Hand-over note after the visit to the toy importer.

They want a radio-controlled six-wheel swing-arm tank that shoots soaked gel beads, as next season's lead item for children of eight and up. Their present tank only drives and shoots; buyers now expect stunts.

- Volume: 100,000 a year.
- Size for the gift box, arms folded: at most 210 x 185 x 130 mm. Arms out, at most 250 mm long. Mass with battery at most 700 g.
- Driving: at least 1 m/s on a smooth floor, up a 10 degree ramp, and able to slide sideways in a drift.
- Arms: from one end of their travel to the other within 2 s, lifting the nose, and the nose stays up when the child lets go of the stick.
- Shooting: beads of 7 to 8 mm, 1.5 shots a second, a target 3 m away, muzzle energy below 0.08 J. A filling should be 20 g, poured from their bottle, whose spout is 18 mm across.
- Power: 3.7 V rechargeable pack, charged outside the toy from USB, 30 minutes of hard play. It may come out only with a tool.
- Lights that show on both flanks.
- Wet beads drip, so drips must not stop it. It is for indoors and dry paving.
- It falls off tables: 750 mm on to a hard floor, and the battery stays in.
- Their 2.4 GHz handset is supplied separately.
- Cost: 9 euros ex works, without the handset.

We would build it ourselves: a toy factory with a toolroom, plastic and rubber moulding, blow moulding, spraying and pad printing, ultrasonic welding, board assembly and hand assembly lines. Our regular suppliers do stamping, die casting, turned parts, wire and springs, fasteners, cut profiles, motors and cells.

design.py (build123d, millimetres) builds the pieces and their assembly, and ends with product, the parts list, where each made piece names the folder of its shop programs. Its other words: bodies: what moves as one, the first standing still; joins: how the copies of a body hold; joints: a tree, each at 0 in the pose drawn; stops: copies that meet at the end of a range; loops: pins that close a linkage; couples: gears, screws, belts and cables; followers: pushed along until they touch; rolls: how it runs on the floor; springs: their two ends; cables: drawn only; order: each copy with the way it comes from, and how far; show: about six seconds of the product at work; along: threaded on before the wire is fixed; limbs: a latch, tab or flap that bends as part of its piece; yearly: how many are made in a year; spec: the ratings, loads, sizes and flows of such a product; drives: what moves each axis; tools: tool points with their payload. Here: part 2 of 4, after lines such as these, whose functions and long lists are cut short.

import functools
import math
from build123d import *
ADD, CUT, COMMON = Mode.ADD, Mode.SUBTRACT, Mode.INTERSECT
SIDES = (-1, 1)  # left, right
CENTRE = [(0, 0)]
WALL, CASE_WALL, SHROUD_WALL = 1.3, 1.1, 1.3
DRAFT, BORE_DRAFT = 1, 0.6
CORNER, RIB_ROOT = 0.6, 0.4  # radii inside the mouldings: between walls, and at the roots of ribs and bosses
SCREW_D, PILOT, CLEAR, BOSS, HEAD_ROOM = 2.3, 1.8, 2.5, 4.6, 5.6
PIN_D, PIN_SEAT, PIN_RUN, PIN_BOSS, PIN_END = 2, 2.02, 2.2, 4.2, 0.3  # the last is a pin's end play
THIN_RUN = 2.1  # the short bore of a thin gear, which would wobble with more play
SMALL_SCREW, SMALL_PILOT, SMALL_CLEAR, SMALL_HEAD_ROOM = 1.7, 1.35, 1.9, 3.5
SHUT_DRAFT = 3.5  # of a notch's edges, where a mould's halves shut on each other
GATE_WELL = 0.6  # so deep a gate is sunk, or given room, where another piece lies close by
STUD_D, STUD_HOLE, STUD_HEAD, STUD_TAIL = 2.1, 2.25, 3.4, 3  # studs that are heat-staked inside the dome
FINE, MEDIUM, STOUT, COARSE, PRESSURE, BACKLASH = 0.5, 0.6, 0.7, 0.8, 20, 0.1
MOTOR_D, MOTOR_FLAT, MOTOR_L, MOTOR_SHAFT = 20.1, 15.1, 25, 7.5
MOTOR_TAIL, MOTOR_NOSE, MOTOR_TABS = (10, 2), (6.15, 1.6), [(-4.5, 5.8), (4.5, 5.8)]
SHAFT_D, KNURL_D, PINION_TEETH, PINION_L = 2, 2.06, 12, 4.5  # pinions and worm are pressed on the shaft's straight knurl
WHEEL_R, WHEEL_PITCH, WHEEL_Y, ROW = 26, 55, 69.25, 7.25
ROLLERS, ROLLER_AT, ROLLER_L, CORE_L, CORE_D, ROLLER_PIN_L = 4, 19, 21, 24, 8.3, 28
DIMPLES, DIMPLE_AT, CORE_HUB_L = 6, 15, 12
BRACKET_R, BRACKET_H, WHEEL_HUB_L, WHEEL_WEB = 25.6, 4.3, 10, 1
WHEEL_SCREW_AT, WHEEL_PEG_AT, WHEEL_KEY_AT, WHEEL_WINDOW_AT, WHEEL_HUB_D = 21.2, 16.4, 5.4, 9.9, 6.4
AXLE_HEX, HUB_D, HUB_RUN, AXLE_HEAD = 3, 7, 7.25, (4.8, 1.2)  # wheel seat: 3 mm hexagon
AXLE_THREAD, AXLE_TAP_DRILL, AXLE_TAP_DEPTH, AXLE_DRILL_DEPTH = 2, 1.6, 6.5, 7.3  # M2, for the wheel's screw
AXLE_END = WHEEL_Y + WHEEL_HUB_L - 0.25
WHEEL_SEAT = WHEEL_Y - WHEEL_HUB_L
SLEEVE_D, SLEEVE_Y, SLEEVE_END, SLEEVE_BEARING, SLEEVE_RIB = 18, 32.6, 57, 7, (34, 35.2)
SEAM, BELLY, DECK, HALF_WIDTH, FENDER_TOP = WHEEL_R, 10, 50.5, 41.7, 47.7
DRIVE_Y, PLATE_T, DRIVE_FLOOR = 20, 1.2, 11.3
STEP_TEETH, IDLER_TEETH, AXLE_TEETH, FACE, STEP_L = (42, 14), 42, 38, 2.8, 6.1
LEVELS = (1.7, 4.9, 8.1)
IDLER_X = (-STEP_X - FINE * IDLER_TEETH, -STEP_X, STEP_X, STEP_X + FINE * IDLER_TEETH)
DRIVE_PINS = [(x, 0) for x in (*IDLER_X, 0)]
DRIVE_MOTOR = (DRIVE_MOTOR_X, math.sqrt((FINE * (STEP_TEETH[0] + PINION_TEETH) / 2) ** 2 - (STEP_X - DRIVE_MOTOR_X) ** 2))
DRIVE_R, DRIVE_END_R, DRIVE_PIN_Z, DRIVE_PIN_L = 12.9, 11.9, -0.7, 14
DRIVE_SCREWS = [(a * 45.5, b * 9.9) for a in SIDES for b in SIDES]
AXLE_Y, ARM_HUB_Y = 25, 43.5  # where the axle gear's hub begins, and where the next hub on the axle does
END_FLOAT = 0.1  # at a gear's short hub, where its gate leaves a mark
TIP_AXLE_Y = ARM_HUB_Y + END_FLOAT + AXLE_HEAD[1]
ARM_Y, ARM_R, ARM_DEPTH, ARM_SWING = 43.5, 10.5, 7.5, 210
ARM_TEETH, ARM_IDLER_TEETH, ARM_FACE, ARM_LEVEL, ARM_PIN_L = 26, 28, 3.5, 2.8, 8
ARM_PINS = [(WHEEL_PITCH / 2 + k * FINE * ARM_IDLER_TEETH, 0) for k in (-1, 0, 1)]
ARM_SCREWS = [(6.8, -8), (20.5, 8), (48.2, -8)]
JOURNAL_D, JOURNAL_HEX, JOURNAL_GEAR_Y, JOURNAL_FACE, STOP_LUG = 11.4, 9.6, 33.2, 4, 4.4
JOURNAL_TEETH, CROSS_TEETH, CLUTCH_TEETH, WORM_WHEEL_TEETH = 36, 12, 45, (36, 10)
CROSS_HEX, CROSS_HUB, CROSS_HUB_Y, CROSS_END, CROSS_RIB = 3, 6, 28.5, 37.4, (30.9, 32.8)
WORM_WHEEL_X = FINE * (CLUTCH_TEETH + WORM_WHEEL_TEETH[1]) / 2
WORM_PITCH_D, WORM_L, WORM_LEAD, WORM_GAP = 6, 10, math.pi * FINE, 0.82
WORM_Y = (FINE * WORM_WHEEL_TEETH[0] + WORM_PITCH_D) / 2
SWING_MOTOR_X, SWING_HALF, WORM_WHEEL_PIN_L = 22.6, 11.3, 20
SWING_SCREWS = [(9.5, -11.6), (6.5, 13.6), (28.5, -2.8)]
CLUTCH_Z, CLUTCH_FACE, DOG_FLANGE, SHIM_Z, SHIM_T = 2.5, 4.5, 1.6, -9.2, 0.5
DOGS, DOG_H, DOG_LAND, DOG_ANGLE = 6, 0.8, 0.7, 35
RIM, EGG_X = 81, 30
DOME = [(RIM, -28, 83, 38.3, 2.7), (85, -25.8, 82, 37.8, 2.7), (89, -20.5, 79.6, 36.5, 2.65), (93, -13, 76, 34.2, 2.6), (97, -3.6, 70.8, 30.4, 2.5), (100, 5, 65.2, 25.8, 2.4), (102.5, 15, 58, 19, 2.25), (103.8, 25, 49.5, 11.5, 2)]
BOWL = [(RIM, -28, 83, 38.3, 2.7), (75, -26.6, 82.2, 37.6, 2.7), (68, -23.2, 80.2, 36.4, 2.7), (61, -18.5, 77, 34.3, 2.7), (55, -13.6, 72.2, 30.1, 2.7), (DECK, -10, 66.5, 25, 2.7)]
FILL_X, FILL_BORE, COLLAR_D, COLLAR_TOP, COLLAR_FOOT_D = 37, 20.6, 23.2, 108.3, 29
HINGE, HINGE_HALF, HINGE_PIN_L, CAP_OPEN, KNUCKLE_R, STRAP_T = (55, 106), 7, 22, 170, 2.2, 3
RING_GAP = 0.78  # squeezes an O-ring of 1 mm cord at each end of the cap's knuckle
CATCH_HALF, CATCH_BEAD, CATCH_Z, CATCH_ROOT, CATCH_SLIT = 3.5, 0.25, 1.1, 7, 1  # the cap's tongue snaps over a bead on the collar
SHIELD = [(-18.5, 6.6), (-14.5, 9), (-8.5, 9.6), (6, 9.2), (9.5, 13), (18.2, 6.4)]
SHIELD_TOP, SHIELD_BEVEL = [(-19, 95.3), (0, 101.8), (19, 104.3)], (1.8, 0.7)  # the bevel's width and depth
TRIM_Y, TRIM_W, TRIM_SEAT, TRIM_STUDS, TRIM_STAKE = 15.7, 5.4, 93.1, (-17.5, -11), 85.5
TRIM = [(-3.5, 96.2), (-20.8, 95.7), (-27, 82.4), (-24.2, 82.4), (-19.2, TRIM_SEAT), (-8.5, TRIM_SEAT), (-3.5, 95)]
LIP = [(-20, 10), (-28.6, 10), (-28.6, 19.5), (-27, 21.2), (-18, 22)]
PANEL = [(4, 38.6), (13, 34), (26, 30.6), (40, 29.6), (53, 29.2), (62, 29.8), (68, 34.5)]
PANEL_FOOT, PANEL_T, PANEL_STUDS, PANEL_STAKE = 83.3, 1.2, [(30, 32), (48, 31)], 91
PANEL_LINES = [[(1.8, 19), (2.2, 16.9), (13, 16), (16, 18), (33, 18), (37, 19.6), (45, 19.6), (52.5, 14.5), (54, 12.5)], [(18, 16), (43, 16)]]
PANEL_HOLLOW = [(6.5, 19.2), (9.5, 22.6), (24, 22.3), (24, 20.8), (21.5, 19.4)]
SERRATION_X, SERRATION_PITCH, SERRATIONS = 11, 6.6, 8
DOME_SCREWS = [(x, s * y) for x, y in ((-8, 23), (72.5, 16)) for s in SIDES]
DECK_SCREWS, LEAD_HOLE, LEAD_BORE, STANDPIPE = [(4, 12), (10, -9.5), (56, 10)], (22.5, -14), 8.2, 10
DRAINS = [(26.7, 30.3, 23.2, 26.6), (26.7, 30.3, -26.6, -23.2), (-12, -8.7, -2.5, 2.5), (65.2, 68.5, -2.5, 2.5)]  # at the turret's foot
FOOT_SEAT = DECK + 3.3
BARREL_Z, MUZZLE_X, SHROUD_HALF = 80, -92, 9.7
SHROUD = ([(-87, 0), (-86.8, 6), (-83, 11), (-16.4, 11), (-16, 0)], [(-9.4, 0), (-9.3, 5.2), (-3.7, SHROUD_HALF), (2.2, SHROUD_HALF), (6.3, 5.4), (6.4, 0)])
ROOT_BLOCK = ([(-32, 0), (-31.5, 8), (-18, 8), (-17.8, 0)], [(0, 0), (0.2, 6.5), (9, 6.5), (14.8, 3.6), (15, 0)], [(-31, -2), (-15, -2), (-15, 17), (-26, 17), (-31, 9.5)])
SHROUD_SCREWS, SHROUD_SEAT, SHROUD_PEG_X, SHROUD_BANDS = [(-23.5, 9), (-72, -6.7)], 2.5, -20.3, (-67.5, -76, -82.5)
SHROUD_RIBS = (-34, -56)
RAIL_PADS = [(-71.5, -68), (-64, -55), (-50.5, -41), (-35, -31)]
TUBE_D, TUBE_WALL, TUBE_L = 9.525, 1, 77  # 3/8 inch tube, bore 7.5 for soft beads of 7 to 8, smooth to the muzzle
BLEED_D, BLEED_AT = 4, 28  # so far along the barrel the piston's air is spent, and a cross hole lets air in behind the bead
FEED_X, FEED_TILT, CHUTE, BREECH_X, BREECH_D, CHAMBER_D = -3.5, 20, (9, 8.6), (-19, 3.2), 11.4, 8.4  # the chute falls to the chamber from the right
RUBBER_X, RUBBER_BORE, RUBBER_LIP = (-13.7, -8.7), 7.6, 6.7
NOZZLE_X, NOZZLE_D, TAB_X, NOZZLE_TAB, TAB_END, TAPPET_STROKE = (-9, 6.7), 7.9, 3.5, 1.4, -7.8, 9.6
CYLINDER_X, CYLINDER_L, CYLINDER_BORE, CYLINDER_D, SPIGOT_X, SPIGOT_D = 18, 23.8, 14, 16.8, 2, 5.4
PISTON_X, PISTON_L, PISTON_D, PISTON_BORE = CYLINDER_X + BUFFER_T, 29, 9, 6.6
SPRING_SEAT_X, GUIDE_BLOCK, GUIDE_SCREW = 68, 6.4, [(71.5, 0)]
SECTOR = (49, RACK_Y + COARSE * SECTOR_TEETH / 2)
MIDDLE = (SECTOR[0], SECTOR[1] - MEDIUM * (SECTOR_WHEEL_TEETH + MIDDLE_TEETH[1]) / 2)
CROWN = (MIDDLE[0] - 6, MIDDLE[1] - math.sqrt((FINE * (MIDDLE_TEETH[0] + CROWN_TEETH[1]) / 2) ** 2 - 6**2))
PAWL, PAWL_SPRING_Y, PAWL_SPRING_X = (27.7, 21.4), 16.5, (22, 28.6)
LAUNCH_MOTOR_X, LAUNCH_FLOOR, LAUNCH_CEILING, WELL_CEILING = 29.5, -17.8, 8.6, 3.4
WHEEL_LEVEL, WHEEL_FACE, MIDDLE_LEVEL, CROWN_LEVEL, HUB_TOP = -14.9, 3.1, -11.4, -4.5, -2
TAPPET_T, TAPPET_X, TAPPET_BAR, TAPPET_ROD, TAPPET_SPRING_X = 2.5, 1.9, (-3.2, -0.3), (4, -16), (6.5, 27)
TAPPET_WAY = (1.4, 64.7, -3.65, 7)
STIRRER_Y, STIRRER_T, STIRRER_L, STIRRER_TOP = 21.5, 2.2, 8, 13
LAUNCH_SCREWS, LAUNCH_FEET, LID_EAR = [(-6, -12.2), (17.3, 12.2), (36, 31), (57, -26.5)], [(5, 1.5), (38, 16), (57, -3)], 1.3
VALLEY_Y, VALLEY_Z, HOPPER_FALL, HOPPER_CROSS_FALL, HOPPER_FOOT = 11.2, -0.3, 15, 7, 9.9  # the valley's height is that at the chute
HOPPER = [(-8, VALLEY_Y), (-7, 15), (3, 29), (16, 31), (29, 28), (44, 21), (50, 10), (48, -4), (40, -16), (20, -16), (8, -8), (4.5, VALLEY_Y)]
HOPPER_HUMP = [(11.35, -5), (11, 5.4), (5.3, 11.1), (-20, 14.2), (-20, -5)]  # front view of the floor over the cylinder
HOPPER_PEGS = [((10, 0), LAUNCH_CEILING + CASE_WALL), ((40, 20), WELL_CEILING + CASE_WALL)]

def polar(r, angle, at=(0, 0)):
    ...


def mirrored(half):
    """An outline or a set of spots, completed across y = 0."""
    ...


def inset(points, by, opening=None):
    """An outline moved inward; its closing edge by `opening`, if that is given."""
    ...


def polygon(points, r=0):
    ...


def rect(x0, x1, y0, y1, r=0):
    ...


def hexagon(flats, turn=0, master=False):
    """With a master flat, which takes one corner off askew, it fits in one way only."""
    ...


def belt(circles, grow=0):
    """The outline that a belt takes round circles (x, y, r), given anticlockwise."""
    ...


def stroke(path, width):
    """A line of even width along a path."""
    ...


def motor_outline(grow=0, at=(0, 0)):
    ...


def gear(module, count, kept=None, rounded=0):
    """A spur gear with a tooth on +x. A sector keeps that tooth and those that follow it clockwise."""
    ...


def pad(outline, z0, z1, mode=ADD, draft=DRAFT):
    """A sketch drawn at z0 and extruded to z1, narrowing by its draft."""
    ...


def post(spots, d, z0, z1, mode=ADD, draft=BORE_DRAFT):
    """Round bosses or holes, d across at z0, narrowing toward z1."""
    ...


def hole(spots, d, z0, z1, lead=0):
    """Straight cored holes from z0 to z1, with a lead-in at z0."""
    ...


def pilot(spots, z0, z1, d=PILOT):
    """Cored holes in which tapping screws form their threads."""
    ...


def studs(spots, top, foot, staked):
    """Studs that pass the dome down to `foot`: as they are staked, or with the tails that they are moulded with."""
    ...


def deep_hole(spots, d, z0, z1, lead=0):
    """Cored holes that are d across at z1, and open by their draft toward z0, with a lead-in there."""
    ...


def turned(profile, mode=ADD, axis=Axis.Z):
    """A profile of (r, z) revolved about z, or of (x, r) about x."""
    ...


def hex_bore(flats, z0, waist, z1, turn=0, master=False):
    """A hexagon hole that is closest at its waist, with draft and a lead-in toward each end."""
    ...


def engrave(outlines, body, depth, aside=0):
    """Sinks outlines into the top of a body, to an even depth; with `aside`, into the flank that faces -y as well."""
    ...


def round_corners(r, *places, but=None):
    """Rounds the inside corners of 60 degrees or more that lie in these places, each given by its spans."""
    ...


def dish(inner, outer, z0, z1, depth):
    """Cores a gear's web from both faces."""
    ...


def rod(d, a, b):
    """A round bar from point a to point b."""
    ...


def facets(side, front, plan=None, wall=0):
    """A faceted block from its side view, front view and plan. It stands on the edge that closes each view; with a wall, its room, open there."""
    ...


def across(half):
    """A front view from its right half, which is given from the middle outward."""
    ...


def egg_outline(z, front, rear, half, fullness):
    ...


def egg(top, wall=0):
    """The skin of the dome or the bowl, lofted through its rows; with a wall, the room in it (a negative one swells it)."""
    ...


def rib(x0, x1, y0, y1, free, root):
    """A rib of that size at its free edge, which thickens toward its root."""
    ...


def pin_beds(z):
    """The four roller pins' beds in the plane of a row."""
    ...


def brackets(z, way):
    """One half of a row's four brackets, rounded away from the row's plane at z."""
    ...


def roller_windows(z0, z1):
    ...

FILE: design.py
WHEEL_POCKET = [spot for k in range(ROLLERS) for spot in (polar(10.1, 90 * k), polar(13.9, 90 * k + 36), polar(13.9, 90 * k + 54))]
WHEEL_SCREWS, WHEEL_PEGS = [[polar(r, 45 + 90 * k) for k in range(ROLLERS)] for r in (WHEEL_SCREW_AT, WHEEL_PEG_AT)]  # a screw in each bracket, between its two pins
STAGGER = 90 / ROLLERS  # the hexagon lies so far off a roller, so that two frames back to back are half a roller apart


def make_wheel_frame():
    with BuildPart() as frame:
        brackets(ROW, -1)
        post(CENTRE, 30.6, ROW, 0, draft=2)
        roller_windows(0, ROW)
        pad(polygon(WHEEL_POCKET), ROW, WHEEL_WEB, CUT)
        post(CENTRE, WHEEL_HUB_D, WHEEL_WEB, WHEEL_HUB_L)
        with PolarLocations(0, ROLLERS):
            pad(rect(2.5, 10.5, -0.55, 0.55), WHEEL_WEB, ROW - 1.5, draft=BORE_DRAFT)
        post(WHEEL_SCREWS, 3.5, ROW - 2, 0.9)
        post([polar(WHEEL_KEY_AT, STAGGER + 45)], 2.2, 0, -1.6, draft=4)  # a peg and a hole: two frames meet only when they are staggered
        hole([polar(WHEEL_KEY_AT, STAGGER - 45)], 2.4, 0, WHEEL_WEB)
        hole([polar(WHEEL_WINDOW_AT, 45 + 90 * k) for k in range(ROLLERS)], 6, 0, WHEEL_WEB)
        hex_bore(AXLE_HEX + 0.05, 0, ROW, WHEEL_HUB_L, STAGGER)
        pilot(WHEEL_SCREWS, ROW, 1.8, SMALL_PILOT)
        post(WHEEL_PEGS, 2.4, ROW, ROW - 3.2, CUT, 1)
        add(pin_beds(ROW), mode=CUT)
        round_corners(RIB_ROOT, dict(z=WHEEL_WEB))
    return frame.part


def make_wheel_plate():
    with BuildPart() as plate:
        brackets(0, 1)
        roller_windows(BRACKET_H, 0)
        pad(polygon(WHEEL_POCKET), BRACKET_H, 0, CUT)
        post(WHEEL_PEGS, 2.3, 0, -1.6, draft=6)
        post(WHEEL_PEGS, 2.3, BRACKET_H, CASE_WALL, CUT, 2)
        post(WHEEL_SCREWS, SMALL_HEAD_ROOM, BRACKET_H, CASE_WALL, CUT)
        hole(WHEEL_SCREWS, SMALL_CLEAR, 0, 2)
        add(pin_beds(0), mode=CUT)
    return plate.part


def core_skin():
    half, r = CORE_L / 2, CORE_D / 2
    side = [(r + 0.8, 0), (r + 0.6, ROLLER_L / 4), (r, ROLLER_L / 2), (r - 0.2, half), (0, half)]
    return [*[(x, -z) for x, z in side[:0:-1]], *side]


def make_roller_core():
    with BuildPart() as core:
        turned(core_skin())
        for s in SIDES:
            post(CENTRE, CORE_D - 1.6, s * CORE_L / 2, s * 0.7, CUT)
            post(CENTRE, PIN_RUN + 1.6, 0, s * CORE_HUB_L / 2)  # a long hub keeps the roller from cocking
        hole(CENTRE, PIN_RUN, -CORE_HUB_L / 2, CORE_HUB_L / 2)
    return core.part


def make_roller_sleeve():
    """Its outline is part of the wheel's circle."""
    half = ROLLER_L / 2
    end = math.sqrt(WHEEL_R**2 - half**2) - ROLLER_AT
    with BuildPart() as dimple:
        with BuildSketch(Plane.XZ):
            with BuildLine():
                ThreePointArc((0.3, -3.8), (1.1, 0), (0.3, 3.8))
                Polyline((0.3, 3.8), (0, 3.8), (0, -3.8), (0.3, -3.8))
            make_face()
        revolve(axis=Axis.Z)
    with BuildPart() as sleeve:
        with BuildSketch(Plane.XZ):
            with BuildLine():
                ThreePointArc((end, -half), (WHEEL_R - ROLLER_AT, 0), (end, half))
                Polyline((end, half), (0, half), (0, -half), (end, -half))
            make_face()
        revolve(axis=Axis.Z)
        turned(core_skin(), CUT)
        with PolarLocations(0, DIMPLES, 180 / DIMPLES):
            add([dimple.part.moved(Pos(-ROLLER_AT, 0, 0) * Rot(0, s * DIMPLE_AT, 0) * Pos(WHEEL_R + 0.6, 0, 0)) for s in SIDES], mode=CUT)
    return sleeve.part


def axle(length):
    """A steel hexagon, headed at its inner end and tapped at its outer one for the wheel's screw."""
    drill, tapped, drilled = AXLE_TAP_DRILL / 2, length - AXLE_TAP_DEPTH, length - AXLE_DRILL_DEPTH
    with BuildPart() as shaft:
        extrude(hexagon(AXLE_HEX), length)
        post(CENTRE, AXLE_HEAD[0], 0, -AXLE_HEAD[1], draft=0)
        turned([(0, length), (AXLE_THREAD / 2, length), (AXLE_THREAD / 2, tapped), (drill, tapped), (drill, drilled), (0, drilled - drill / math.tan(math.radians(59)))], CUT)
    return shaft.part


def make_long_axle():
    return axle(AXLE_END - AXLE_Y)


def make_tip_axle():
    return axle(AXLE_END - TIP_AXLE_Y)


def make_rear_sleeve():
    """Stands still in two seats of the hull, and carries the rear wheel's outer bearing close to the wheel."""
    end, r, bore = SLEEVE_END - SLEEVE_Y, SLEEVE_D / 2, HUB_RUN / 2
    with BuildPart() as sleeve:
        turned([
            (r - 0.95, 0), (r + 1.2, 0), (r + 1.15, 1.2), (r + 0.07, 1.2), (r - 0.17, end - 0.6), (r - 0.8, end), (bore + 0.35, end), (bore + 0.04, end - 0.3), (bore, end - SLEEVE_BEARING / 2),
            (bore + 0.04, end - SLEEVE_BEARING), (bore + 1.05, end - SLEEVE_BEARING), (bore + 1.15, end - 1.2), (r - 1.2, end - 1.2),
        ])
    return sleeve.part


def make_rear_bush():
    """Turns with the rear axle in the sleeve's bearing, and spaces the wheel from the axle gear."""
    waist, end = SLEEVE_END - SLEEVE_BEARING / 2 - ARM_HUB_Y, WHEEL_SEAT - ARM_HUB_Y
    with BuildPart() as bush:
        for z in (END_FLOAT, end):
            post(CENTRE, HUB_D + 0.05, waist, z)
        pad(rect(1.5, HUB_D, -1.1, 1.1), END_FLOAT, END_FLOAT + GATE_WELL, CUT, 10)  # sinks the gate
        hex_bore(AXLE_HEX + 0.05, END_FLOAT, waist, end)
    return bush.part


# Wheel drive
DRIVE_OUTLINE = [(WHEEL_PITCH, 0, DRIVE_END_R), (IDLER_X[3], 0, DRIVE_R), (IDLER_X[0], 0, DRIVE_R), (-WHEEL_PITCH, 0, DRIVE_END_R), (IDLER_X[0], 0, DRIVE_R), (IDLER_X[3], 0, DRIVE_R)]
DRIVE_AXLES = [(-WHEEL_PITCH, 0), (WHEEL_PITCH, 0)]


def make_drive_case():
    top, (mx, my) = DRIVE_FLOOR + CASE_WALL, DRIVE_MOTOR
    with BuildPart() as case:
        pad(belt(DRIVE_OUTLINE), PLATE_T, top)
        pad(belt([(mx, my, 4.1), (mx, 6, 4.1)], CASE_WALL), PLATE_T, MOTOR_SHAFT + 0.3 + CASE_WALL)
        pad(belt(DRIVE_OUTLINE, -CASE_WALL), PLATE_T, DRIVE_FLOOR, CUT)
        pad(belt([(mx, my, 4.1), (mx, 6, 4.1)]), PLATE_T, MOTOR_SHAFT + 0.3, CUT)
        post(DRIVE_SCREWS, BOSS + 0.2, DRIVE_FLOOR + 0.5, PLATE_T)
        post(DRIVE_PINS, PIN_BOSS, DRIVE_FLOOR - 0.2, DRIVE_PIN_Z + DRIVE_PIN_L + PIN_END + 1)
        post(DRIVE_AXLES, HUB_D + 2.8, DRIVE_FLOOR - 0.25, top + 0.3)
        pilot(DRIVE_SCREWS, PLATE_T, PLATE_T + 8)
        hole(DRIVE_PINS, PIN_SEAT, DRIVE_FLOOR - 0.2, DRIVE_PIN_Z + DRIVE_PIN_L + PIN_END, 0.3)
        hole(DRIVE_AXLES, HUB_RUN, DRIVE_FLOOR - 0.25, top + 0.3, 0.3)
    return case.part


def make_drive_plate():
    backing = AXLE_Y - AXLE_HEAD[1] - 0.3 - DRIVE_Y
    with BuildPart() as plate:
        pad(belt(DRIVE_OUTLINE), 0, PLATE_T, draft=0)
        pad(motor_outline(CASE_WALL + 0.1, DRIVE_MOTOR), 0, PLATE_T, draft=0)
        pad(motor_outline(CASE_WALL + 0.1, DRIVE_MOTOR), 0, -7.5, draft=BORE_DRAFT)  # the motor's cup: its floor grips, its mouth leads in
        pad(motor_outline(0.05, DRIVE_MOTOR), -7.5, 0, CUT, BORE_DRAFT)
        pad(motor_outline(0.45, DRIVE_MOTOR), -7.5, -6.6, CUT, 30)
        post(DRIVE_PINS, PIN_BOSS, LEVELS[0] - 0.15, DRIVE_PIN_Z - 1.1, draft=0)
        post([(x, 0) for x in (IDLER_X[0], IDLER_X[1], IDLER_X[3])], PIN_BOSS, PLATE_T, LEVELS[2] - 0.15)
        post(CENTRE, PIN_BOSS, PLATE_T, LEVELS[1] - 0.15)
        post(DRIVE_AXLES, HUB_D + 2.6, PLATE_T, LEVELS[2] - 0.15)
        deep_hole(DRIVE_AXLES, HUB_RUN - 0.05, LEVELS[2] - 0.15, backing, 0.3)  # its floor backs the axle's head while the wheel is screwed on
        post(DRIVE_AXLES, HUB_RUN, 0, backing - PLATE_T, CUT)
        for x, level in zip((*IDLER_X, 0), (2, 2, 0, 2, 1)):
            deep_hole([(x, 0)], PIN_SEAT, LEVELS[level] - 0.15, DRIVE_PIN_Z - 0.05, 0.3)
        hole(DRIVE_SCREWS, CLEAR, 0, PLATE_T)
        hole([DRIVE_MOTOR], MOTOR_NOSE[0] + 0.1, 0, PLATE_T, 0.3)
    return plate.part


def pinion(teeth):
    with BuildPart() as wheel:
        extrude(gear(FINE, teeth), PINION_L)
        hole(CENTRE, SHAFT_D, 0, PINION_L, 0.3)
    return wheel.part


def make_motor_pinion():
    return pinion(PINION_TEETH)


def make_step_gear():
    with BuildPart() as step:
        extrude(gear(FINE, STEP_TEETH[0]), FACE)
        extrude(gear(FINE, STEP_TEETH[1]), STEP_L)
        dish(4.3, 8.6, 0, FACE, 0.9)
        hole(CENTRE, THIN_RUN, 0, STEP_L, 0.3)
    return step.part


def make_idler():
    with BuildPart() as idler:
        extrude(gear(FINE, IDLER_TEETH), FACE)
        dish(2.3, 8.6, 0, FACE, 0.9)
        hole(CENTRE, THIN_RUN, 0, FACE, 0.3)
    return idler.part


def make_axle_gear():
    inner, outer = AXLE_Y + END_FLOAT - DRIVE_Y - LEVELS[2], ARM_HUB_Y - DRIVE_Y - LEVELS[2]
    with BuildPart() as wheel:
        extrude(gear(FINE, AXLE_TEETH), FACE)
        dish(4.7, 7.8, 0, FACE, 0.8)
        post(CENTRE, HUB_D + 0.05, 0, inner)
        post(CENTRE, HUB_D + 0.1, FACE, outer)
        hex_bore(AXLE_HEX + 0.05, inner, FACE, outer)
    return wheel.part


# Swing arms
ARM_OUTLINE = [(WHEEL_PITCH, 0, ARM_R), (0, 0, ARM_R)]
ARM_AXLES = [(0, 0), (WHEEL_PITCH, 0)]
ARM_ARMOUR = [[(13, 9.6), (17, 11.6), (46, 11.6), (47, 9.6)], [(48.5, 9.6), (48.7, 12.4), (51, 12.4), (51.2, 9.6)], [(52.5, 9.6), (52.7, 12.4), (58, 12.4), (61.5, 7.6), (57, 9.6)], [(1, 9.8), (1.2, 11.8), (3, 11.8), (3.2, 9.8)]]


def arm_plan(z0, z1, draft):
    pad(belt(ARM_OUTLINE), z0, z1, draft=draft)
    for plate in ARM_ARMOUR:
        for s in SIDES:
            pad(polygon([(x, s * y) for x, y in plate]), z0, z1, draft=draft)


def make_arm_case():
    shoulder, end = JOURNAL_GEAR_Y + JOURNAL_FACE - ARM_Y, JOURNAL_GEAR_Y + 0.1 - ARM_Y
    with BuildPart() as case:
        arm_plan(ARM_DEPTH, 0, DRAFT)
        pad(belt(ARM_OUTLINE, -CASE_WALL), ARM_DEPTH, CASE_WALL, CUT)
        post(ARM_SCREWS, BOSS, 1, ARM_DEPTH)
        post(ARM_PINS, PIN_BOSS, 1, ARM_LEVEL - 0.15)
        post(ARM_AXLES, HUB_D + 2.8, 1, ARM_LEVEL - 0.15)
        post(CENTRE, JOURNAL_D + 0.1, 0, shoulder)
        pad(hexagon(JOURNAL_HEX, master=True), shoulder, end, draft=BORE_DRAFT)
        deep_hole(CENTRE, HUB_RUN, end, 0)
        hole(ARM_AXLES, HUB_RUN, ARM_LEVEL - 0.15, 0, 0.2)
        pilot(ARM_SCREWS, ARM_DEPTH, 1.5)
        hole(ARM_PINS, PIN_SEAT, ARM_LEVEL - 0.15, 0.95, 0.3)
    return case.part


def make_arm_cover():
    under, bottom = ARM_LEVEL + ARM_FACE + 0.15 - ARM_DEPTH, 1 + ARM_PIN_L + PIN_END - ARM_DEPTH
    with BuildPart() as cover:
        arm_plan(0, PLATE_T, 8)
        post(ARM_PINS, PIN_BOSS, under, bottom + 0.95, draft=0)
        post(ARM_AXLES, HUB_D + 2.8, 0, under)
        post(ARM_AXLES, HUB_D + 2.8, 0, 5)
        deep_hole(ARM_AXLES, HUB_RUN - 0.07, under, 5, 0.3)
        hole(ARM_PINS, PIN_SEAT, under, bottom, 0.3)
        hole(ARM_SCREWS, CLEAR, 0, PLATE_T)
    return cover.part


def make_arm_gear():
    """Its short hub runs in the whole of the case's wall, and takes the tip axle's head; a notch in its end sinks the gate."""
    inner, seat, outer = [y - ARM_Y - ARM_LEVEL for y in (ARM_HUB_Y + END_FLOAT, TIP_AXLE_Y, WHEEL_SEAT)]
    with BuildPart() as wheel:
        extrude(gear(FINE, ARM_TEETH), ARM_FACE)
        post(CENTRE, HUB_D + 0.05, 0, inner)
        post(CENTRE, HUB_D + 0.1, ARM_FACE, outer)
        hole(CENTRE, AXLE_HEAD[0] + 0.2, inner, seat)
        pad(rect(1.5, HUB_D, -1.1, 1.1), inner, inner + GATE_WELL, CUT, 10)
        hex_bore(AXLE_HEX + 0.05, seat, ARM_FACE, outer)
    return wheel.part


def make_arm_idler():
    with BuildPart() as idler:
        extrude(gear(FINE, ARM_IDLER_TEETH), ARM_FACE)
        dish(2.3, 5.1, 0, ARM_FACE, 1)
        hole(CENTRE, THIN_RUN, 0, ARM_FACE, 0.3)
    return idler.part


def make_journal_gear():
    """With the arm folded on its stop, the dotted tooth points at the cross shaft: that times the two arms."""
    with BuildPart() as wheel:
        extrude(gear(STOUT, JOURNAL_TEETH), JOURNAL_FACE)
        turned([(6.8, 0), (10.1, 0), (9.8, 2.4), (7.1, 2.4)], CUT)
        pad(rect(7.4, 10.8, -STOP_LUG / 2, STOP_LUG / 2), JOURNAL_FACE, JOURNAL_FACE + 2.4, draft=0)
        post([(-10.9, 0)], 1.4, JOURNAL_FACE, JOURNAL_FACE - 0.3, CUT, 20)
        hex_bore(JOURNAL_HEX + 0.02, 0, 0, JOURNAL_FACE, master=True)
    return wheel.part


# Swing gearbox
SWING_TAIL = SWING_MOTOR_X + MOTOR_L + 0.1 + CASE_WALL
SWING_OUTLINE = [(0, 0, 13.4), (10, -11.2, 2.9), (17, -8, 3.2), (SWING_TAIL - 1.3, WORM_Y - 7.45, 1.3), (SWING_TAIL - 1.3, WORM_Y + 7.45, 1.3), (SWING_MOTOR_X - 1, WORM_Y + 6.75, 2), (6.3, 13.8, 2.8)]


def swing_notches():
    """The motor's front seat and the opening for its tail and tabs."""
    with BuildPart() as tail:
        pad(rect(SWING_TAIL - 2, SWING_TAIL + 1, WORM_Y - 7.4, WORM_Y + 5.4), 0, 7, draft=SHUT_DRAFT)
    return [rod(MOTOR_NOSE[0] + 0.1, (SWING_MOTOR_X - 2, WORM_Y, 0), (SWING_MOTOR_X + 1, WORM_Y, 0)), tail.part]


def swing_half(wheel_seat, clutch_seat):
    """One half, open toward z = 0; its bosses end at the given heights."""
    inner, wheel = SWING_HALF - CASE_WALL, [(WORM_WHEEL_X, 0)]
    pad(belt(SWING_OUTLINE), 0, SWING_HALF, draft=BORE_DRAFT)
    pad(belt(SWING_OUTLINE, -CASE_WALL), 0, inner, CUT, BORE_DRAFT)
    rib(SWING_MOTOR_X - 1.3, SWING_MOTOR_X - 0.15, WORM_Y - 4.8, WORM_Y + 8, 0, inner + 0.2)
    rib(36, 37.2, -1.6, WORM_Y - MOTOR_FLAT / 2 - 0.15, 0, inner + 0.2)
    post(SWING_SCREWS, BOSS + 0.3, inner + 0.2, 0)
    post(wheel, PIN_BOSS + 0.2, inner + 0.2, wheel_seat)
    post(CENTRE, 8.8, inner + 0.2, clutch_seat)
    round_corners(CORNER, dict(z=inner), but=dict(x=(SWING_MOTOR_X - 0.5, SWING_TAIL), y=(-1.5, 2 * WORM_Y)))  # the motor's square edges fill the corners of its bay
    deep_hole(wheel, PIN_SEAT, wheel_seat, (WORM_WHEEL_PIN_L + PIN_END) / 2, 0.4)
    post(CENTRE, CROSS_HUB + 0.2, clutch_seat, SWING_HALF, CUT, -BORE_DRAFT)
    add(swing_notches(), mode=CUT)


def make_swing_cover():
    with BuildPart() as half:
        swing_half(CLUTCH_Z + CLUTCH_FACE + 0.35, CLUTCH_Z + CLUTCH_FACE + DOG_FLANGE)
        deep_hole(SWING_SCREWS, CLEAR - 0.1, SWING_HALF, 0)
    return half.part


def make_swing_case():
    with BuildPart() as half:
        swing_half(1.65, -SHIM_Z)
        pilot(SWING_SCREWS, 0, 8)
        mirror(about=Plane.XY, mode=Mode.REPLACE)
    return half.part


def make_worm():
    """Single start, right hand, module 0.5; its lead angle of 4.8 degrees holds the arms."""
    pitch, slope = WORM_PITCH_D / 2, math.tan(math.radians(PRESSURE))
    root, beyond = pitch - 1.25 * FINE, pitch + FINE + 0.1
    with BuildPart() as groove:
        with BuildLine():
            Helix(WORM_LEAD, WORM_LEAD, pitch)
        with BuildSketch(Plane.XZ):
            add(polygon([(r, s * (WORM_GAP / 2 + (r - pitch) * slope)) for r, s in ((root, -1), (beyond, -1), (beyond, 1), (root, 1))]))
        sweep(is_frenet=True)
    with BuildPart() as worm:
        post(CENTRE, WORM_PITCH_D + 2 * FINE, 0, WORM_L, draft=0)
        for k in range(-1, math.ceil(WORM_L / WORM_LEAD) + 1):
            add(groove.part.moved(Pos(0, 0, k * WORM_LEAD)), mode=CUT, clean=False)
        hole(CENTRE, SHAFT_D, 0, WORM_L)
    return worm.part


def make_worm_wheel():
    length = CLUTCH_Z + CLUTCH_FACE + 1.7
    with BuildPart() as wheel:
        extrude(gear(FINE, WORM_WHEEL_TEETH[0]), 3)
        extrude(gear(FINE, WORM_WHEEL_TEETH[1], rounded=0.3 * FINE), length)
        dish(3.3, 7.1, 0, 3, 0.8)
        hole(CENTRE, PIN_RUN, 0, length, 0.3)
    return wheel.part


def dogs(z, grow, mode):
    """The clutch's ramped teeth, which point to -z."""
    tip, foot = DOG_LAND / 2 + grow, DOG_LAND / 2 + DOG_H / math.tan(math.radians(DOG_ANGLE)) + 2 * grow
    tooth = extrude(Plane.YZ.offset(3.4 - 2 * grow) * polygon([(-foot, z), (-tip, z - DOG_H - grow), (tip, z - DOG_H - grow), (foot, z)]), 2.6 + 4 * grow, dir=(1, 0, 0), mode=Mode.PRIVATE)
    with PolarLocations(0, DOGS):
        add(tooth, mode=mode)

def make_clutch_gear():
    """Loose on the cross shaft's corners, so that it slides freely: a spring of 14 N holds it on the dog, and it rides out at 0.08 (greased) to 0.12 N m."""
    end = -CLUTCH_Z - SWING_HALF
    with BuildPart() as wheel:
        extrude(gear(FINE, CLUTCH_TEETH), CLUTCH_FACE)
        dish(6.8, 9.4, 0, CLUTCH_FACE, 1.5)
        post(CENTRE, CROSS_HUB + 0.15, 0, end)
        dogs(CLUTCH_FACE, 0.03, CUT)
        hole(CENTRE, 3.6, CLUTCH_FACE, 0, 0.3)
        deep_hole(CENTRE, 3.6, end, 0)
    return wheel.part


def make_clutch_dog():
    """Keyed on the cross shaft; its flange bears on the swing cover."""
    end = SWING_HALF - CLUTCH_Z - CLUTCH_FACE
    with BuildPart() as dog:
        post(CENTRE, 12.8, 0, DOG_FLANGE, draft=2)
        post(CENTRE, CROSS_HUB + 0.05, DOG_FLANGE, end)
        dogs(0, 0, ADD)
        hex_bore(CROSS_HEX + 0.05, 0, DOG_FLANGE, end)
    return dog.part


def make_cross_pinion():
    face = CROSS_END - JOURNAL_GEAR_Y + 0.2
    with BuildPart() as pinion:
        extrude(gear(STOUT, CROSS_TEETH), face)
        post(CENTRE, CROSS_HUB + 0.05, 0, CROSS_HUB_Y - CROSS_END + face)
        hex_bore(CROSS_HEX, CROSS_HUB_Y - CROSS_END + face, 0, 0)
        pad(hexagon(CROSS_HEX - 0.05), 0, face, CUT, 0)
    return pinion.part


def make_cross_shaft():
    with BuildPart() as shaft:
        extrude(hexagon(CROSS_HEX), CROSS_END, both=True)
    return shaft.part


# Turret
def shroud_way(top):
    """The shroud's way through the front of the dome or the bowl."""
    z, half = BARREL_Z, SHROUD_HALF + 0.15
    front = [(5.5, z + 6.55), (half, z + 2.3), (half + 0.05, z - 1)] if top else [(5.3, z - 9.5), (half, z - 3.8), (half + 0.35, z + 2)]
    end = front[-1][1]
    return facets([(-36, end), (-34, 2 * front[0][1] - end), (-16, 2 * front[0][1] - end), (-15.7, end)], across(front))


def root_way():
    """The dome's window for the shroud's root block. Its edges lean 3.4 degrees, since the mould's halves shut on them."""
    return facets([(-36, RIM - 1), (-34, 100), (-17.9, 100), (-16.7, RIM - 1)], across([(6, 100), (7.2, RIM - 1)]))


def shield(wall=0):
    with BuildPart() as plate:
        with BuildSketch(Plane.XZ):
            with BuildLine():
                crest = ThreePointArc(*[(x, z - wall) for x, z in SHIELD_TOP])
                Polyline(crest @ 1, (SHIELD_TOP[-1][0], 88), (SHIELD_TOP[0][0], 88), crest @ 0)
            make_face()
        extrude(amount=15, both=True)
        plan = mirrored(SHIELD if not wall else [(SHIELD[0][0] + 1, SHIELD[0][1]), *SHIELD[1:3], (4, SHIELD[3][1])])
        pad(polygon(inset(plan, wall)), 88, 106, COMMON, 5)
        if not wall:
            top = plate.faces().filter_by(GeomType.CYLINDER)[0]
            chamfer(top.edges(), *SHIELD_BEVEL, reference=top)
    return plate.part


def hinge_pin_way(d):
    return rod(d, (HINGE[0], -HINGE_PIN_L, HINGE[1]), (HINGE[0], HINGE_PIN_L, HINGE[1]))


def catch_bead(r, way, z):
    """A bead from z up, on the front of a round wall about the origin; it points outward (way 1) or inward."""
    crest, back = r + way * CATCH_BEAD, r - way * 0.3
    with BuildPart() as bead:
        turned([(back, z - 0.3), (crest, z + CATCH_BEAD), (crest, z + 0.5), (back, z + 1.1)])
        pad(rect(-2 * r, 0, 0.5 - CATCH_HALF, CATCH_HALF - 0.5), z - 1, z + 2, COMMON, 0)
    return bead.part


def trim_pocket():
    """The room that the right trim bar takes, and all above it."""
    outline = [(-3.4, 99), (-30, 99), (-30, TRIM[3][1]), *TRIM[3:-1], (-3.4, TRIM[-1][1])]
    return extrude(Plane.XZ.offset(-TRIM_Y) * polygon(outline), TRIM_W / 2 + 0.1, both=True, mode=Mode.PRIVATE)


def make_dome():
    skin, fill, (hx, hz) = egg(True), [(FILL_X, 0)], HINGE
    trim_studs, panel_studs, cheek = mirrored([(x, TRIM_Y) for x in TRIM_STUDS]), mirrored(PANEL_STUDS), HINGE_HALF + RING_GAP
    stop_x, stop_z = polar(STRAP_T, 90 - CAP_OPEN, polar(3.6, 180 - CAP_OPEN, HINGE))
    lug = facets([(hx - 3.3, 101.5), (hx - 2.9, hz + 1.3), (hx - 1.3, hz + 2.9), (hx + 1.3, hz + 2.9), (hx + 2.9, hz + 1.3), (hx + 3.3, 101.5)], [(cheek - 0.05, 101.5), (cheek + 0.05, 110), (HINGE_PIN_L / 2 - 0.1, 110), (HINGE_PIN_L / 2 + 0.1, 101.5)])
    with BuildPart() as inside:
        post(DOME_SCREWS, BOSS + 0.3, 97, RIM)
        for s in SIDES:
            pad(rect(-13.5, -2, s * (TRIM_Y - 3.9), s * (TRIM_Y + 3.9)), 98, TRIM_SEAT - 1.4, draft=2)
            pad(rect(-28, -22.3, s * (TRIM_Y - 3.9), s * (TRIM_Y + 3.9)), 88, RIM - 1, draft=2)
    with BuildPart() as room:
        add([egg(True, WALL), shield(WALL)])
        add(inside.part, mode=CUT)
        post(trim_studs, BOSS, TRIM_SEAT, TRIM_STAKE, CUT)
        post(panel_studs, BOSS - 0.2, 97, PANEL_STAKE, CUT)
    with BuildPart() as dome:
        add(skin)
        for s in SIDES:
            engrave([polygon([(x, s * y) for x, y in PANEL_HOLLOW]), *[stroke([(x, s * y) for x, y in line], 0.6) for line in PANEL_LINES]], skin, 0.3)
        extrude(Face(egg_outline(RIM, DOME[0][1] - 0.7, DOME[0][2] + 0.7, DOME[0][3] + 0.7, DOME[0][4])), 1.3, dir=(0, 0, 1))
        for s in SIDES:
            pad(polygon([(x, s * y) for x, y in LIP]), RIM, TRIM[3][1], draft=0)
        add([shield(), lug, lug.mirror(Plane.XZ)])
        post(trim_studs, BOSS, 86.8, TRIM_SEAT)
        post(fill, COLLAR_FOOT_D + 1, 102.2, 104.4, draft=15)
        post(fill, COLLAR_D + 0.1, 103, COLLAR_TOP)
        add(catch_bead(COLLAR_D / 2, 1, CATCH_Z).moved(Pos(FILL_X, 0, hz)))
        post([(20, 0)], 3.6, 102.3, 103.9, draft=15)  # mock rivet, with a sunk centre
        post([(20, 0)], 1.7, 103.9, 103.4, CUT, 25)
        for s in SIDES:
            pad(rect(stop_x, stop_x + 1.3, s * 3.5, s * (cheek + 0.3)), 101.5, stop_z, draft=0)  # the open cap lies on these
            pad(polygon([(66, s * 4), (80, s * 4), (78, s * 10), (66, s * 13)]), 86, 93.5, draft=14)  # rear hatches
        add(room.part, mode=CUT)
        deep_hole(fill, FILL_BORE - 0.1, 99, COLLAR_TOP)
        add([shroud_way(True), root_way(), hinge_pin_way(PIN_D - 0.05), trim_pocket(), trim_pocket().mirror(Plane.XZ)], mode=CUT)
        for s in SIDES:  # room for the gate under each trim bar's foot
            pad(rect(TRIM[2][0] + 0.3, TRIM[3][0] - 0.3, s * (TRIM_Y - 1.5), s * (TRIM_Y + 1.5)), TRIM[3][1], TRIM[3][1] - GATE_WELL, CUT, 5)
        post(trim_studs, STUD_HOLE, TRIM_SEAT, TRIM_STAKE, CUT)
        post(panel_studs, STUD_HOLE + 0.05, 99, PANEL_STAKE, CUT)
        post(panel_studs, STUD_HEAD + 0.4, PANEL_STAKE - 2, PANEL_STAKE, CUT)
        pilot(DOME_SCREWS, RIM, RIM + 7.2)
    return dome.part


def make_bowl():
    z, front, rear, half, fullness = BOWL[0]
    with BuildPart() as inside:
        post(DOME_SCREWS, HEAD_ROOM + 2.5, DECK, RIM)
        post(DECK_SCREWS, BOSS + 0.2, DECK, DECK + 8.1)
        post(LAUNCH_FEET, BOSS + 2.8, DECK, FOOT_SEAT + 1)
        post([LEAD_HOLE], LEAD_BORE + 4.6, DECK, DECK + STANDPIPE)  # stands over the deck's standpipe, and above any puddle
        rib(SHROUD_PEG_X - 2.1, SHROUD_PEG_X + 2.1, -1.3, 1.3, BARREL_Z - 9.45, 58)
    with BuildPart() as room:
        add(egg(False, CASE_WALL))
        add(inside.part, mode=CUT)
    with BuildPart() as bowl:
        add(egg(False))
        extrude(Face(egg_outline(z, front - 0.8, rear + 0.8, half + 0.8, fullness)), 2, dir=(0, 0, -1))
        for s in SIDES:
            pad(polygon([(x, s * y) for x, y in inset(LIP, -0.3)]), RIM, RIM - 2, draft=0)
            for k in range(SERRATIONS):
                x = SERRATION_X + k * SERRATION_PITCH
                y = half * (1 - (abs(x - EGG_X) / (rear - EGG_X)) ** fullness) ** (1 / fullness)
                pad(polygon([(x - 2.9, s * (y - 1)), (x - 1.8, s * (y + 2)), (x + 1.8, s * (y + 2)), (x + 2.9, s * (y - 1))]), RIM, RIM - 2, draft=0)
        add(room.part, mode=CUT)
        add(shroud_way(False), mode=CUT)
        pad(rect(SHROUD_PEG_X - 2, SHROUD_PEG_X + 2, -1.2, 1.2), BARREL_Z - 10, BARREL_Z - 7.9)  # takes a pull on the shroud
        post(DOME_SCREWS, HEAD_ROOM + 0.3, DECK, RIM - WALL, CUT)
        hole(DOME_SCREWS, CLEAR, RIM - 2, RIM)
        pilot(DECK_SCREWS, DECK, DECK + 7.1)
        post(LAUNCH_FEET, 4.9, DECK, FOOT_SEAT - 1.2, CUT)
        hole(LAUNCH_FEET, CLEAR, DECK, FOOT_SEAT)
        post(LAUNCH_FEET, BOSS + 0.5, FOOT_SEAT + 1, FOOT_SEAT, CUT, 12)
        post([LEAD_HOLE], LEAD_BORE + 2.4, DECK, DECK + STANDPIPE, CUT)
        for drain in DRAINS:  # they let out over the shut deck, however the tank stands
            pad(rect(*drain), DECK - 1, DECK + 8, CUT, 0)
    return bowl.part


def panel_plan():
    with BuildPart() as plan:
        with BuildSketch(Plane.XY.offset(PANEL_FOOT)):
            with BuildLine():
                Spline(*PANEL)
                Polyline(PANEL[-1], (PANEL[-1][0], 44), (PANEL[0][0], 44), PANEL[0])
            make_face()
        extrude(amount=20, dir=(0, 0, 1))
    return plan.part


@functools.cache
def right_panel(staked):
    with BuildPart() as pegs:
        studs(PANEL_STUDS, 98, PANEL_STAKE, staked)
        add(egg(True, -PANEL_T / 2), mode=COMMON)
    with BuildPart() as panel:
        add(panel_plan())
        add(egg(True, -PANEL_T - 0.05), mode=COMMON)
        add(egg(True, -0.05), mode=CUT)
        add(pegs.part)
    return panel.part


def make_right_panel():
    return right_panel(True)


def make_left_panel():
    with BuildPart() as panel:
        add(make_right_panel().mirror(Plane.XZ))
    return panel.part


def trim(staked):
    with BuildPart() as bar:
        extrude(Plane.XZ * polygon(TRIM, 0.3), TRIM_W / 2, both=True, taper=2)
        studs([(x, 0) for x in TRIM_STUDS], TRIM_SEAT + 1, TRIM_STAKE, staked)
    return bar.part


def make_trim_bar():
    return trim(True)


def cap_body(r, rise, eaves):
    with BuildPart() as body:
        with BuildSketch(Plane.XZ):
            with BuildLine():
                RadiusArc((r - 0.1, eaves), (0, rise), -((r - 0.1) ** 2 + (rise - eaves) ** 2) / (2 * (rise - eaves)))
                Polyline((0, rise), (0, 0), (r, 0), (r - 0.1, eaves))
            make_face()
        revolve(axis=Axis.Z)
    return body.part.moved(Pos(FILL_X - HINGE[0], 0))


def catch_slits():
    """They free the tongue that carries the cap's finger tab and its bead."""
    x = FILL_X - HINGE[0]
    return [Solid.make_box(COLLAR_D / 2 + 2 - CATCH_ROOT, CATCH_SLIT, 8, Plane((x - COLLAR_D / 2 - 2, y, 0))) for y in (-CATCH_HALF - CATCH_SLIT, CATCH_HALF)]


def make_cap():
    """As it lies when shut; the origin is on the hinge."""
    x, r, seat = FILL_X - HINGE[0], COLLAR_D / 2, COLLAR_TOP - HINGE[1]
    with BuildPart() as ribs:
        for k in (-1, 0, 1):
            pad(rect(x + 5 * k - 1.3, x + 5 * k + 1.3, -9 + abs(k), 9 - abs(k), 1), 3, 9, draft=3)
        add(cap_body(r + 1.4, 8, 3.9), mode=COMMON)
    with BuildPart() as cap:
        add([cap_body(r + 1.4, 7.4, 3.3), ribs.part])
        extrude(Plane.XZ * polygon([(0, 0), (0, KNUCKLE_R - 0.05), (-2.4, STRAP_T), (x + r - 2, STRAP_T), (x + r - 2, 0)]), HINGE_HALF, both=True)
        add(rod(2 * KNUCKLE_R, (0, -HINGE_HALF, 0), (0, HINGE_HALF, 0)))
        pad(rect(x - r - 3.4, x - r, 0.2 - CATCH_HALF, CATCH_HALF - 0.2, 1), 0, 1.3, draft=3)  # finger tab
        post([(x, 0)], COLLAR_D + 0.25, 0, seat, CUT, 2)
        add(cap_body(r - 1.1, 6, 2.8), mode=CUT)
        add(catch_bead(r + 0.1, -1, 0.3).moved(Pos(x, 0)))
        add([rod(PIN_RUN, (0, -HINGE_HALF, 0), (0, HINGE_HALF, 0)), *catch_slits()], mode=CUT)
        for y in (-4.4, 0, 4.4):  # pockets under the strap
            pad(rect(-4.9, -2.5, y - 1.6, y + 1.6), 0, 1.7, CUT, 3)
    return cap.part


def hopper_floor(sunk):
    """All that lies under the hopper's floor, if that is sunk by so much."""
    fall, cross = [math.tan(math.radians(angle)) for angle in (HOPPER_FALL, HOPPER_CROSS_FALL)]
    z = VALLEY_Z - sunk - 10 * fall
    valley = polygon([(VALLEY_Y - 32, z + 32 * cross), (VALLEY_Y, z), (VALLEY_Y + 24, z + 24 * cross), (VALLEY_Y + 24, -30), (VALLEY_Y - 32, -30)])
    with BuildPart() as under:
        extrude(Plane.YZ.offset(FEED_X - 10) * valley, 70, dir=(1, 0, fall))
        extrude(Plane.YZ.offset(FEED_X - 10) * polygon(inset(HOPPER_HUMP, sunk)), 66, dir=(1, 0, 0))
    return under.part


def hopper_mouth():
    """The notch that drops over the breech's chute. Its edges lean 3 degrees, since the mould's halves shut on them."""
    front, rear = HOPPER[0][0] - 3, FEED_X + CHUTE[0] / 2 + CASE_WALL + 0.2
    return facets([(front, -4), (front, HOPPER_FOOT), (rear, HOPPER_FOOT), (rear + 0.8, -4)], [(8, -4), (8.3, 12), (VALLEY_Y - 0.05, 12), (VALLEY_Y + 0.85, -4)])


def make_hopper():
    """Its walls rise to the dome, which closes it and holds it down."""
    top, outside = DOME[-1][0] - BARREL_Z, polygon(inset(HOPPER, -1.3))
    with BuildPart() as room:
        pad(polygon(inset(HOPPER, -0.25)), top, -4, draft=BORE_DRAFT)
        add(hopper_floor(0), mode=CUT)
    with BuildPart() as under:
        pad(rect(-15, 60, -20, 35), HOPPER_FOOT, -5, draft=0)
        pad(polygon(inset(HOPPER, -0.15)), HOPPER_FOOT, top, draft=BORE_DRAFT)
        add(hopper_floor(CASE_WALL + 0.05), mode=COMMON)
        for spot, lid in HOPPER_PEGS:
            post([spot], 3.6, top, lid, CUT)
            post([spot], 2.4, lid, lid - 1.8, CUT, 3)
    with BuildPart() as hopper:
        for z in (-4, top):
            pad(outside, HOPPER_FOOT, z, draft=BORE_DRAFT)
        add(room.part, mode=CUT)
        round_corners(CORNER, dict(x=(5, 51), z=(HOPPER_FOOT, 16)), dict(y=(14, 32), z=(-1, 16)))  # round the floor
        add([under.part, hopper_mouth()], mode=CUT)
        round_corners(CORNER, dict(x=(5, 51), y=(-17, 10.5), z=(HOPPER_FOOT + 0.05, 16)), but=dict(y=(-3, 3)))  # under it, where the skirt is deep
        add(egg(True, WALL + 0.1).moved(Pos(0, 0, -BARREL_Z)).fuse(Solid.make_box(70, 52, 10, Plane((-12, -19, -5)))), mode=COMMON)
        pad(rect(-14, -1.7, TRIM_Y - 4.2, TRIM_Y + 4.2), TRIM_SEAT - 1.5 - BARREL_Z, top, CUT, 0)  # under the trim bar's seat
        pad(rect(TAPPET_X - 0.4, TAPPET_X + STIRRER_L + TAPPET_STROKE + 0.5, STIRRER_Y - STIRRER_T / 2 - 0.3, STIRRER_Y + STIRRER_T / 2 + 0.3), -2, 9, CUT, 0)
    return hopper.part


def shroud_notches():
    """The seats of the barrel and the breech's nose, the muzzle's mouth, and the slot for the bowl's peg."""
    end = RUBBER_X[0] - TUBE_L - 0.1
    with BuildPart() as bore:
        turned([(MUZZLE_X - 1, 0), (MUZZLE_X - 1, 4.3), (end, 4.3), (end, TUBE_D / 2 + 0.05), (BREECH_X[0] - 0.1, TUBE_D / 2 + 0.05), (BREECH_X[0] - 0.1, BREECH_D / 2 + 0.05), (-15, BREECH_D / 2 + 0.05), (-15, 0)], axis=Axis.X)
    return [bore.part, Solid.make_box(4.2, 3.5, 2.6, Plane((SHROUD_PEG_X - 2.1, -10.5, -1.3)))]


def shroud_half():
    skin = facets(*SHROUD)
    with BuildPart() as muzzle:
        turned([(MUZZLE_X, 0), (MUZZLE_X + 0.3, 5.4), (MUZZLE_X + 1.5, 6.6), (-86, 6.8), (-86, 0)], axis=Axis.X)
        split(bisect_by=Plane.XY)
    add(skin)
    for x in SHROUD_BANDS:
        engrave([rect(x - 0.35, x + 0.35, -8.8, 5.9)], skin, 0.35)
    engrave([rect(-66, -29, 2.6, 3.2)], skin, 0.4)
    add([muzzle.part, facets(*ROOT_BLOCK)])
    add(facets([(-74, 0), (-72, 5), (-30, 5), (-29.9, 0)], [(5.6, 0), (5.7, 4.8), (7.4, 3.3), (7.5, 0)]))  # rail
    add(facets([(-86.5, 0), (-84, 5.4), (-77, 5.4), (-75, 0)], [(5.4, 0), (5.5, 5.2), (8.7, 1.8), (8.8, 0)]))  # front sight
    for x0, x1 in RAIL_PADS:
        pad(rect(x0, x1, 7, 7.95), 0, 2, draft=3)
    add([facets(*SHROUD, wall=SHROUD_WALL), facets(*ROOT_BLOCK, wall=SHROUD_WALL)], mode=CUT)
    with BuildPart() as inside:
        for x in SHROUD_RIBS:  # they carry the barrel
            rib(x - 0.55, x + 0.55, -9, 6, 0, SHROUD_HALF)
        post(SHROUD_SCREWS, 4, SHROUD_HALF, 0)
        add(facets(*SHROUD, wall=0.6).fuse(facets(*ROOT_BLOCK, wall=0.6)), mode=COMMON)
    add(inside.part)
    add(shroud_notches(), mode=CUT)
    round_corners(CORNER, *[dict(x=x, y=(-8.2, 5.2), z=(-1, 8.5)) for x in ((-86, -83), (-17.7, -17.3))])  # the end walls
    round_corners(CORNER, *[dict(x=x, y=(4.6, 14), z=(-1, 5.3)) for x in ((-30, -26), (-19.3, -19))], but=dict(y=(5, 6)))  # those of the root block, but for the breech's seat
    round_corners(RIB_ROOT, *[dict(x=(x - 1, x + 1), y=(-8.2, 5.2), z=(-1, 8.5)) for x in SHROUD_RIBS], but=dict(y=(4.9, 5.2)))


def make_left_shroud():
    with BuildPart() as half:
        shroud_half()
        pilot(SHROUD_SCREWS, 0, 4.2, SMALL_PILOT)
    return half.part


def make_right_shroud():
    with BuildPart() as half:
        shroud_half()
        with BuildPart(mode=Mode.PRIVATE) as wells:  # the screws' heads lie sunk
            post(SHROUD_SCREWS, SMALL_HEAD_ROOM + 2.1, SHROUD_HALF, 1.3)
            add(facets(*SHROUD, wall=0.6).fuse(facets(*ROOT_BLOCK, wall=0.6)), mode=COMMON)
            add(shroud_notches()[0], mode=CUT)
        add(wells.part)
        post(SHROUD_SCREWS, SMALL_HEAD_ROOM + 0.1, SHROUD_HALF + 1, SHROUD_SEAT, CUT)
        hole(SHROUD_SCREWS, SMALL_CLEAR, 0, 3)
        mirror(about=Plane.XY, mode=Mode.REPLACE)
    return half.part


def make_inner_barrel():
    with BuildPart() as tube:
        with BuildSketch():
            Circle(TUBE_D / 2)
            Circle(TUBE_D / 2 - TUBE_WALL, mode=CUT)
        extrude(amount=TUBE_L)
        add(rod(BLEED_D, (-TUBE_D, 0, TUBE_L - BLEED_AT), (TUBE_D, 0, TUBE_L - BLEED_AT)), mode=CUT)
    return tube.part


# Launcher
GEAR_WELL = [(*MIDDLE, 14.2), (*SECTOR, 17.6), (PAWL[0] - 3.4, PAWL[1] + 1, 3), (PAWL[0] - 3.4, 9, 3)]
MOTOR_BAY = (LAUNCH_MOTOR_X - MOTOR_L - 0.1, LAUNCH_MOTOR_X + 10.5)
BREECH_AT = Pos(FEED_X, 0, 0) * Rot(FEED_TILT - 90, 0, 0)  # the breech's z runs up its chute


def launcher_body(way, wall):
    """The skin (wall 0) or the room of the launcher's tray (way -1) or lid (way 1), open at z = 0."""
    grow = CASE_WALL - wall
    depth = lambda tray: (WELL_CEILING if way > 0 else tray) + way * grow
    block = lambda x0, x1, y, half: facets([(x0 - 0.1, 0), (x0 + 0.1, way * 12), (x1 - 0.1, way * 12), (x1 + 0.1, 0)], [(y + a, way * b) for a, b in across(half)], wall=wall)
    with BuildPart() as body:
        pad(belt(GEAR_WELL, grow), 0, depth(LAUNCH_FLOOR))
        if way < 0:
            pad(rect(*[side + s * grow for side, s in zip(TAPPET_WAY, SIDES * 2)]), 0, depth(LAUNCH_FLOOR))
        add(block(-12.7, SPRING_SEAT_X + CASE_WALL, 0, [(4.6, LAUNCH_CEILING + CASE_WALL), (9.7, 4.6), (9.8, 0)]))
        post([CROWN], 2 * (11.2 + grow), 0, depth(MIDDLE_LEVEL - 0.6), draft=DRAFT)
        add(block(MOTOR_BAY[0] - CASE_WALL, MOTOR_BAY[1] + 0.1, CROWN[1], [(7.5, 8.75), (11.2, 3.9), (11.3, 0)]))
    return body.part


def launcher_openings(way):
    """Notches in the walls: for the breech and its chute, the spring guide, the motor's tail and the stirrer's arm."""
    y, half, rise = CROWN[1], CHUTE[0] / 2 + CASE_WALL, (CHUTE[1] / 2 + CASE_WALL + 0.1) / math.cos(math.radians(FEED_TILT))
    flank = lambda y: (y, y * math.tan(math.radians(FEED_TILT)) + way * rise)
    lean = lambda height: abs(height) * math.tan(math.radians(SHUT_DRAFT))
    with BuildPart() as notches:
        pad(rect(MOTOR_BAY[0] - 2.5, MOTOR_BAY[0] + 0.7, y - 6.7, y + 6.7), 0, way * (7.3 if way < 0 else 5.2), draft=SHUT_DRAFT)
        pad(rect(SPRING_SEAT_X - 1, SPRING_SEAT_X + GUIDE_BLOCK + 1, -GUIDE_BLOCK / 2 - 0.15, GUIDE_BLOCK / 2 + 0.15), 0, way * (GUIDE_BLOCK / 2 + 0.05))
        add(facets([(FEED_X - half - lean(10), 0), (FEED_X - half, way * 10), (FEED_X + half, way * 10), (FEED_X + half + lean(10), 0)], [(3, 0), flank(3), flank(10.5), (10.5, 0)]))
        if way < 0:
            floor, front, rear, inner = LAUNCH_FLOOR, TAPPET_X - 0.25, TAPPET_X + TAPPET_T + TAPPET_STROKE + 0.25, TAPPET_WAY[3] - 0.5
            add(facets([(front - lean(floor), 0), (front, floor), (rear, floor), (rear + lean(floor), 0)], [(inner, 0), (inner + 0.15, floor), (10.5, floor), (10.5, 0)]))
    return [rod(BREECH_D + 0.1, (-14, 0, 0), (-10, 0, 0)), *notches.part.solids()]


def launcher_seats():
    """Seats in the ribs for the nozzle, the cylinder and the motor."""
    return [
        rod(NOZZLE_D + 0.6, (CYLINDER_X - 5, 0, 0), (CYLINDER_X, 0, 0)),
        rod(CYLINDER_D + 0.1, (CYLINDER_X - 1.55, 0, 0), (CYLINDER_X + CYLINDER_L + 0.1, 0, 0)),
        rod(MOTOR_NOSE[0] + 0.1, (LAUNCH_MOTOR_X - 1, CROWN[1], 0), (LAUNCH_MOTOR_X + 2, CROWN[1], 0)),
    ]


def launcher_half(way):
    root, half = way * 9.2, GUIDE_BLOCK / 2 + 1.3
    add(launcher_body(way, 0))
    for spot, inward in zip(LAUNCH_SCREWS, (90, -90, -65, 155)):
        pad(belt([(*ear, BOSS / 2 + 0.3) for ear in (spot, polar(3.5, inward, spot))]), 0, way * (LID_EAR if way > 0 else 7), draft=BORE_DRAFT)
    pad(rect(SPRING_SEAT_X, SPRING_SEAT_X + GUIDE_BLOCK, -half, half), 0, way * half)  # the main spring and its guide go in through this, once the case is shut
    add(launcher_body(way, CASE_WALL), mode=CUT)
    round_corners(CORNER, dict(x=(-12, -11)), dict(x=(SPRING_SEAT_X - 0.1, SPRING_SEAT_X + 0.2), y=(-9, 9)))  # the air unit's bay, at both ends
    if way > 0:
        round_corners(CORNER, dict(z=WELL_CEILING))
    else:
        round_corners(CORNER, dict(z=LAUNCH_FLOOR), but=dict(y=TAPPET_WAY[2:]))  # the tappet slides in those corners
        round_corners(CORNER, dict(z=MIDDLE_LEVEL - 0.6))
    with BuildPart() as ribs:
        rib(CYLINDER_X - 3.4, CYLINDER_X - 1.7, -9, 9, 0, root)  # takes the piston's blow
        rib(CYLINDER_X + 1, CYLINDER_X + 2.1, -9, 9, 0, root)
        rib(LAUNCH_MOTOR_X + 0.15, LAUNCH_MOTOR_X + 1.25, CROWN[1] - 11, CROWN[1] + 11, 0, root)
        if way > 0:
            rear = CYLINDER_X + CYLINDER_L + 0.2
            rib(CYLINDER_X + 18, CYLINDER_X + 19.1, -7.5, 7.5, 2, root)
            for s in SIDES:  # the piston's fin runs between these
                rib(rear, SPRING_SEAT_X + 0.5, s * 1, s * 2.1, 4.9, root)
            rib(rear + 3, SPRING_SEAT_X + 0.5, -PISTON_D / 2 - 1.4, -PISTON_D / 2 - 0.25, -1.5, root)  # takes the rack's thrust
            rib(MIDDLE[0] - 1.9, MIDDLE[0] + 1.9, MIDDLE[1], -PISTON_D / 2 - 1, -1.5, root)
            post([MIDDLE], PIN_BOSS + 0.3, root, HUB_TOP + 0.15)
        with BuildPart(mode=Mode.PRIVATE) as within:
            add(launcher_body(way, CASE_WALL / 2))
            if way > 0:
                pad(rect(CYLINDER_X, SPRING_SEAT_X, -10, 0), 0, HUB_TOP, draft=0)
                pad(rect(SPRING_SEAT_X - 0.3, SPRING_SEAT_X + 2, -10, 0), 0, HUB_TOP, CUT, 0)
            else:
                pad(rect(*TAPPET_WAY), 0, LAUNCH_FLOOR, CUT)
        add(within.part, mode=COMMON)
    add(ribs.part)
    round_corners(RIB_ROOT, dict(x=(CYLINDER_X - 3.6, CYLINDER_X + 2.3), y=(-9, 9), z=(0, way * 9)))
    round_corners(RIB_ROOT, dict(x=(LAUNCH_MOTOR_X + 1, LAUNCH_MOTOR_X + 1.5), y=(CROWN[1] - 11, CROWN[1] + 11), z=(0, way * 8)))
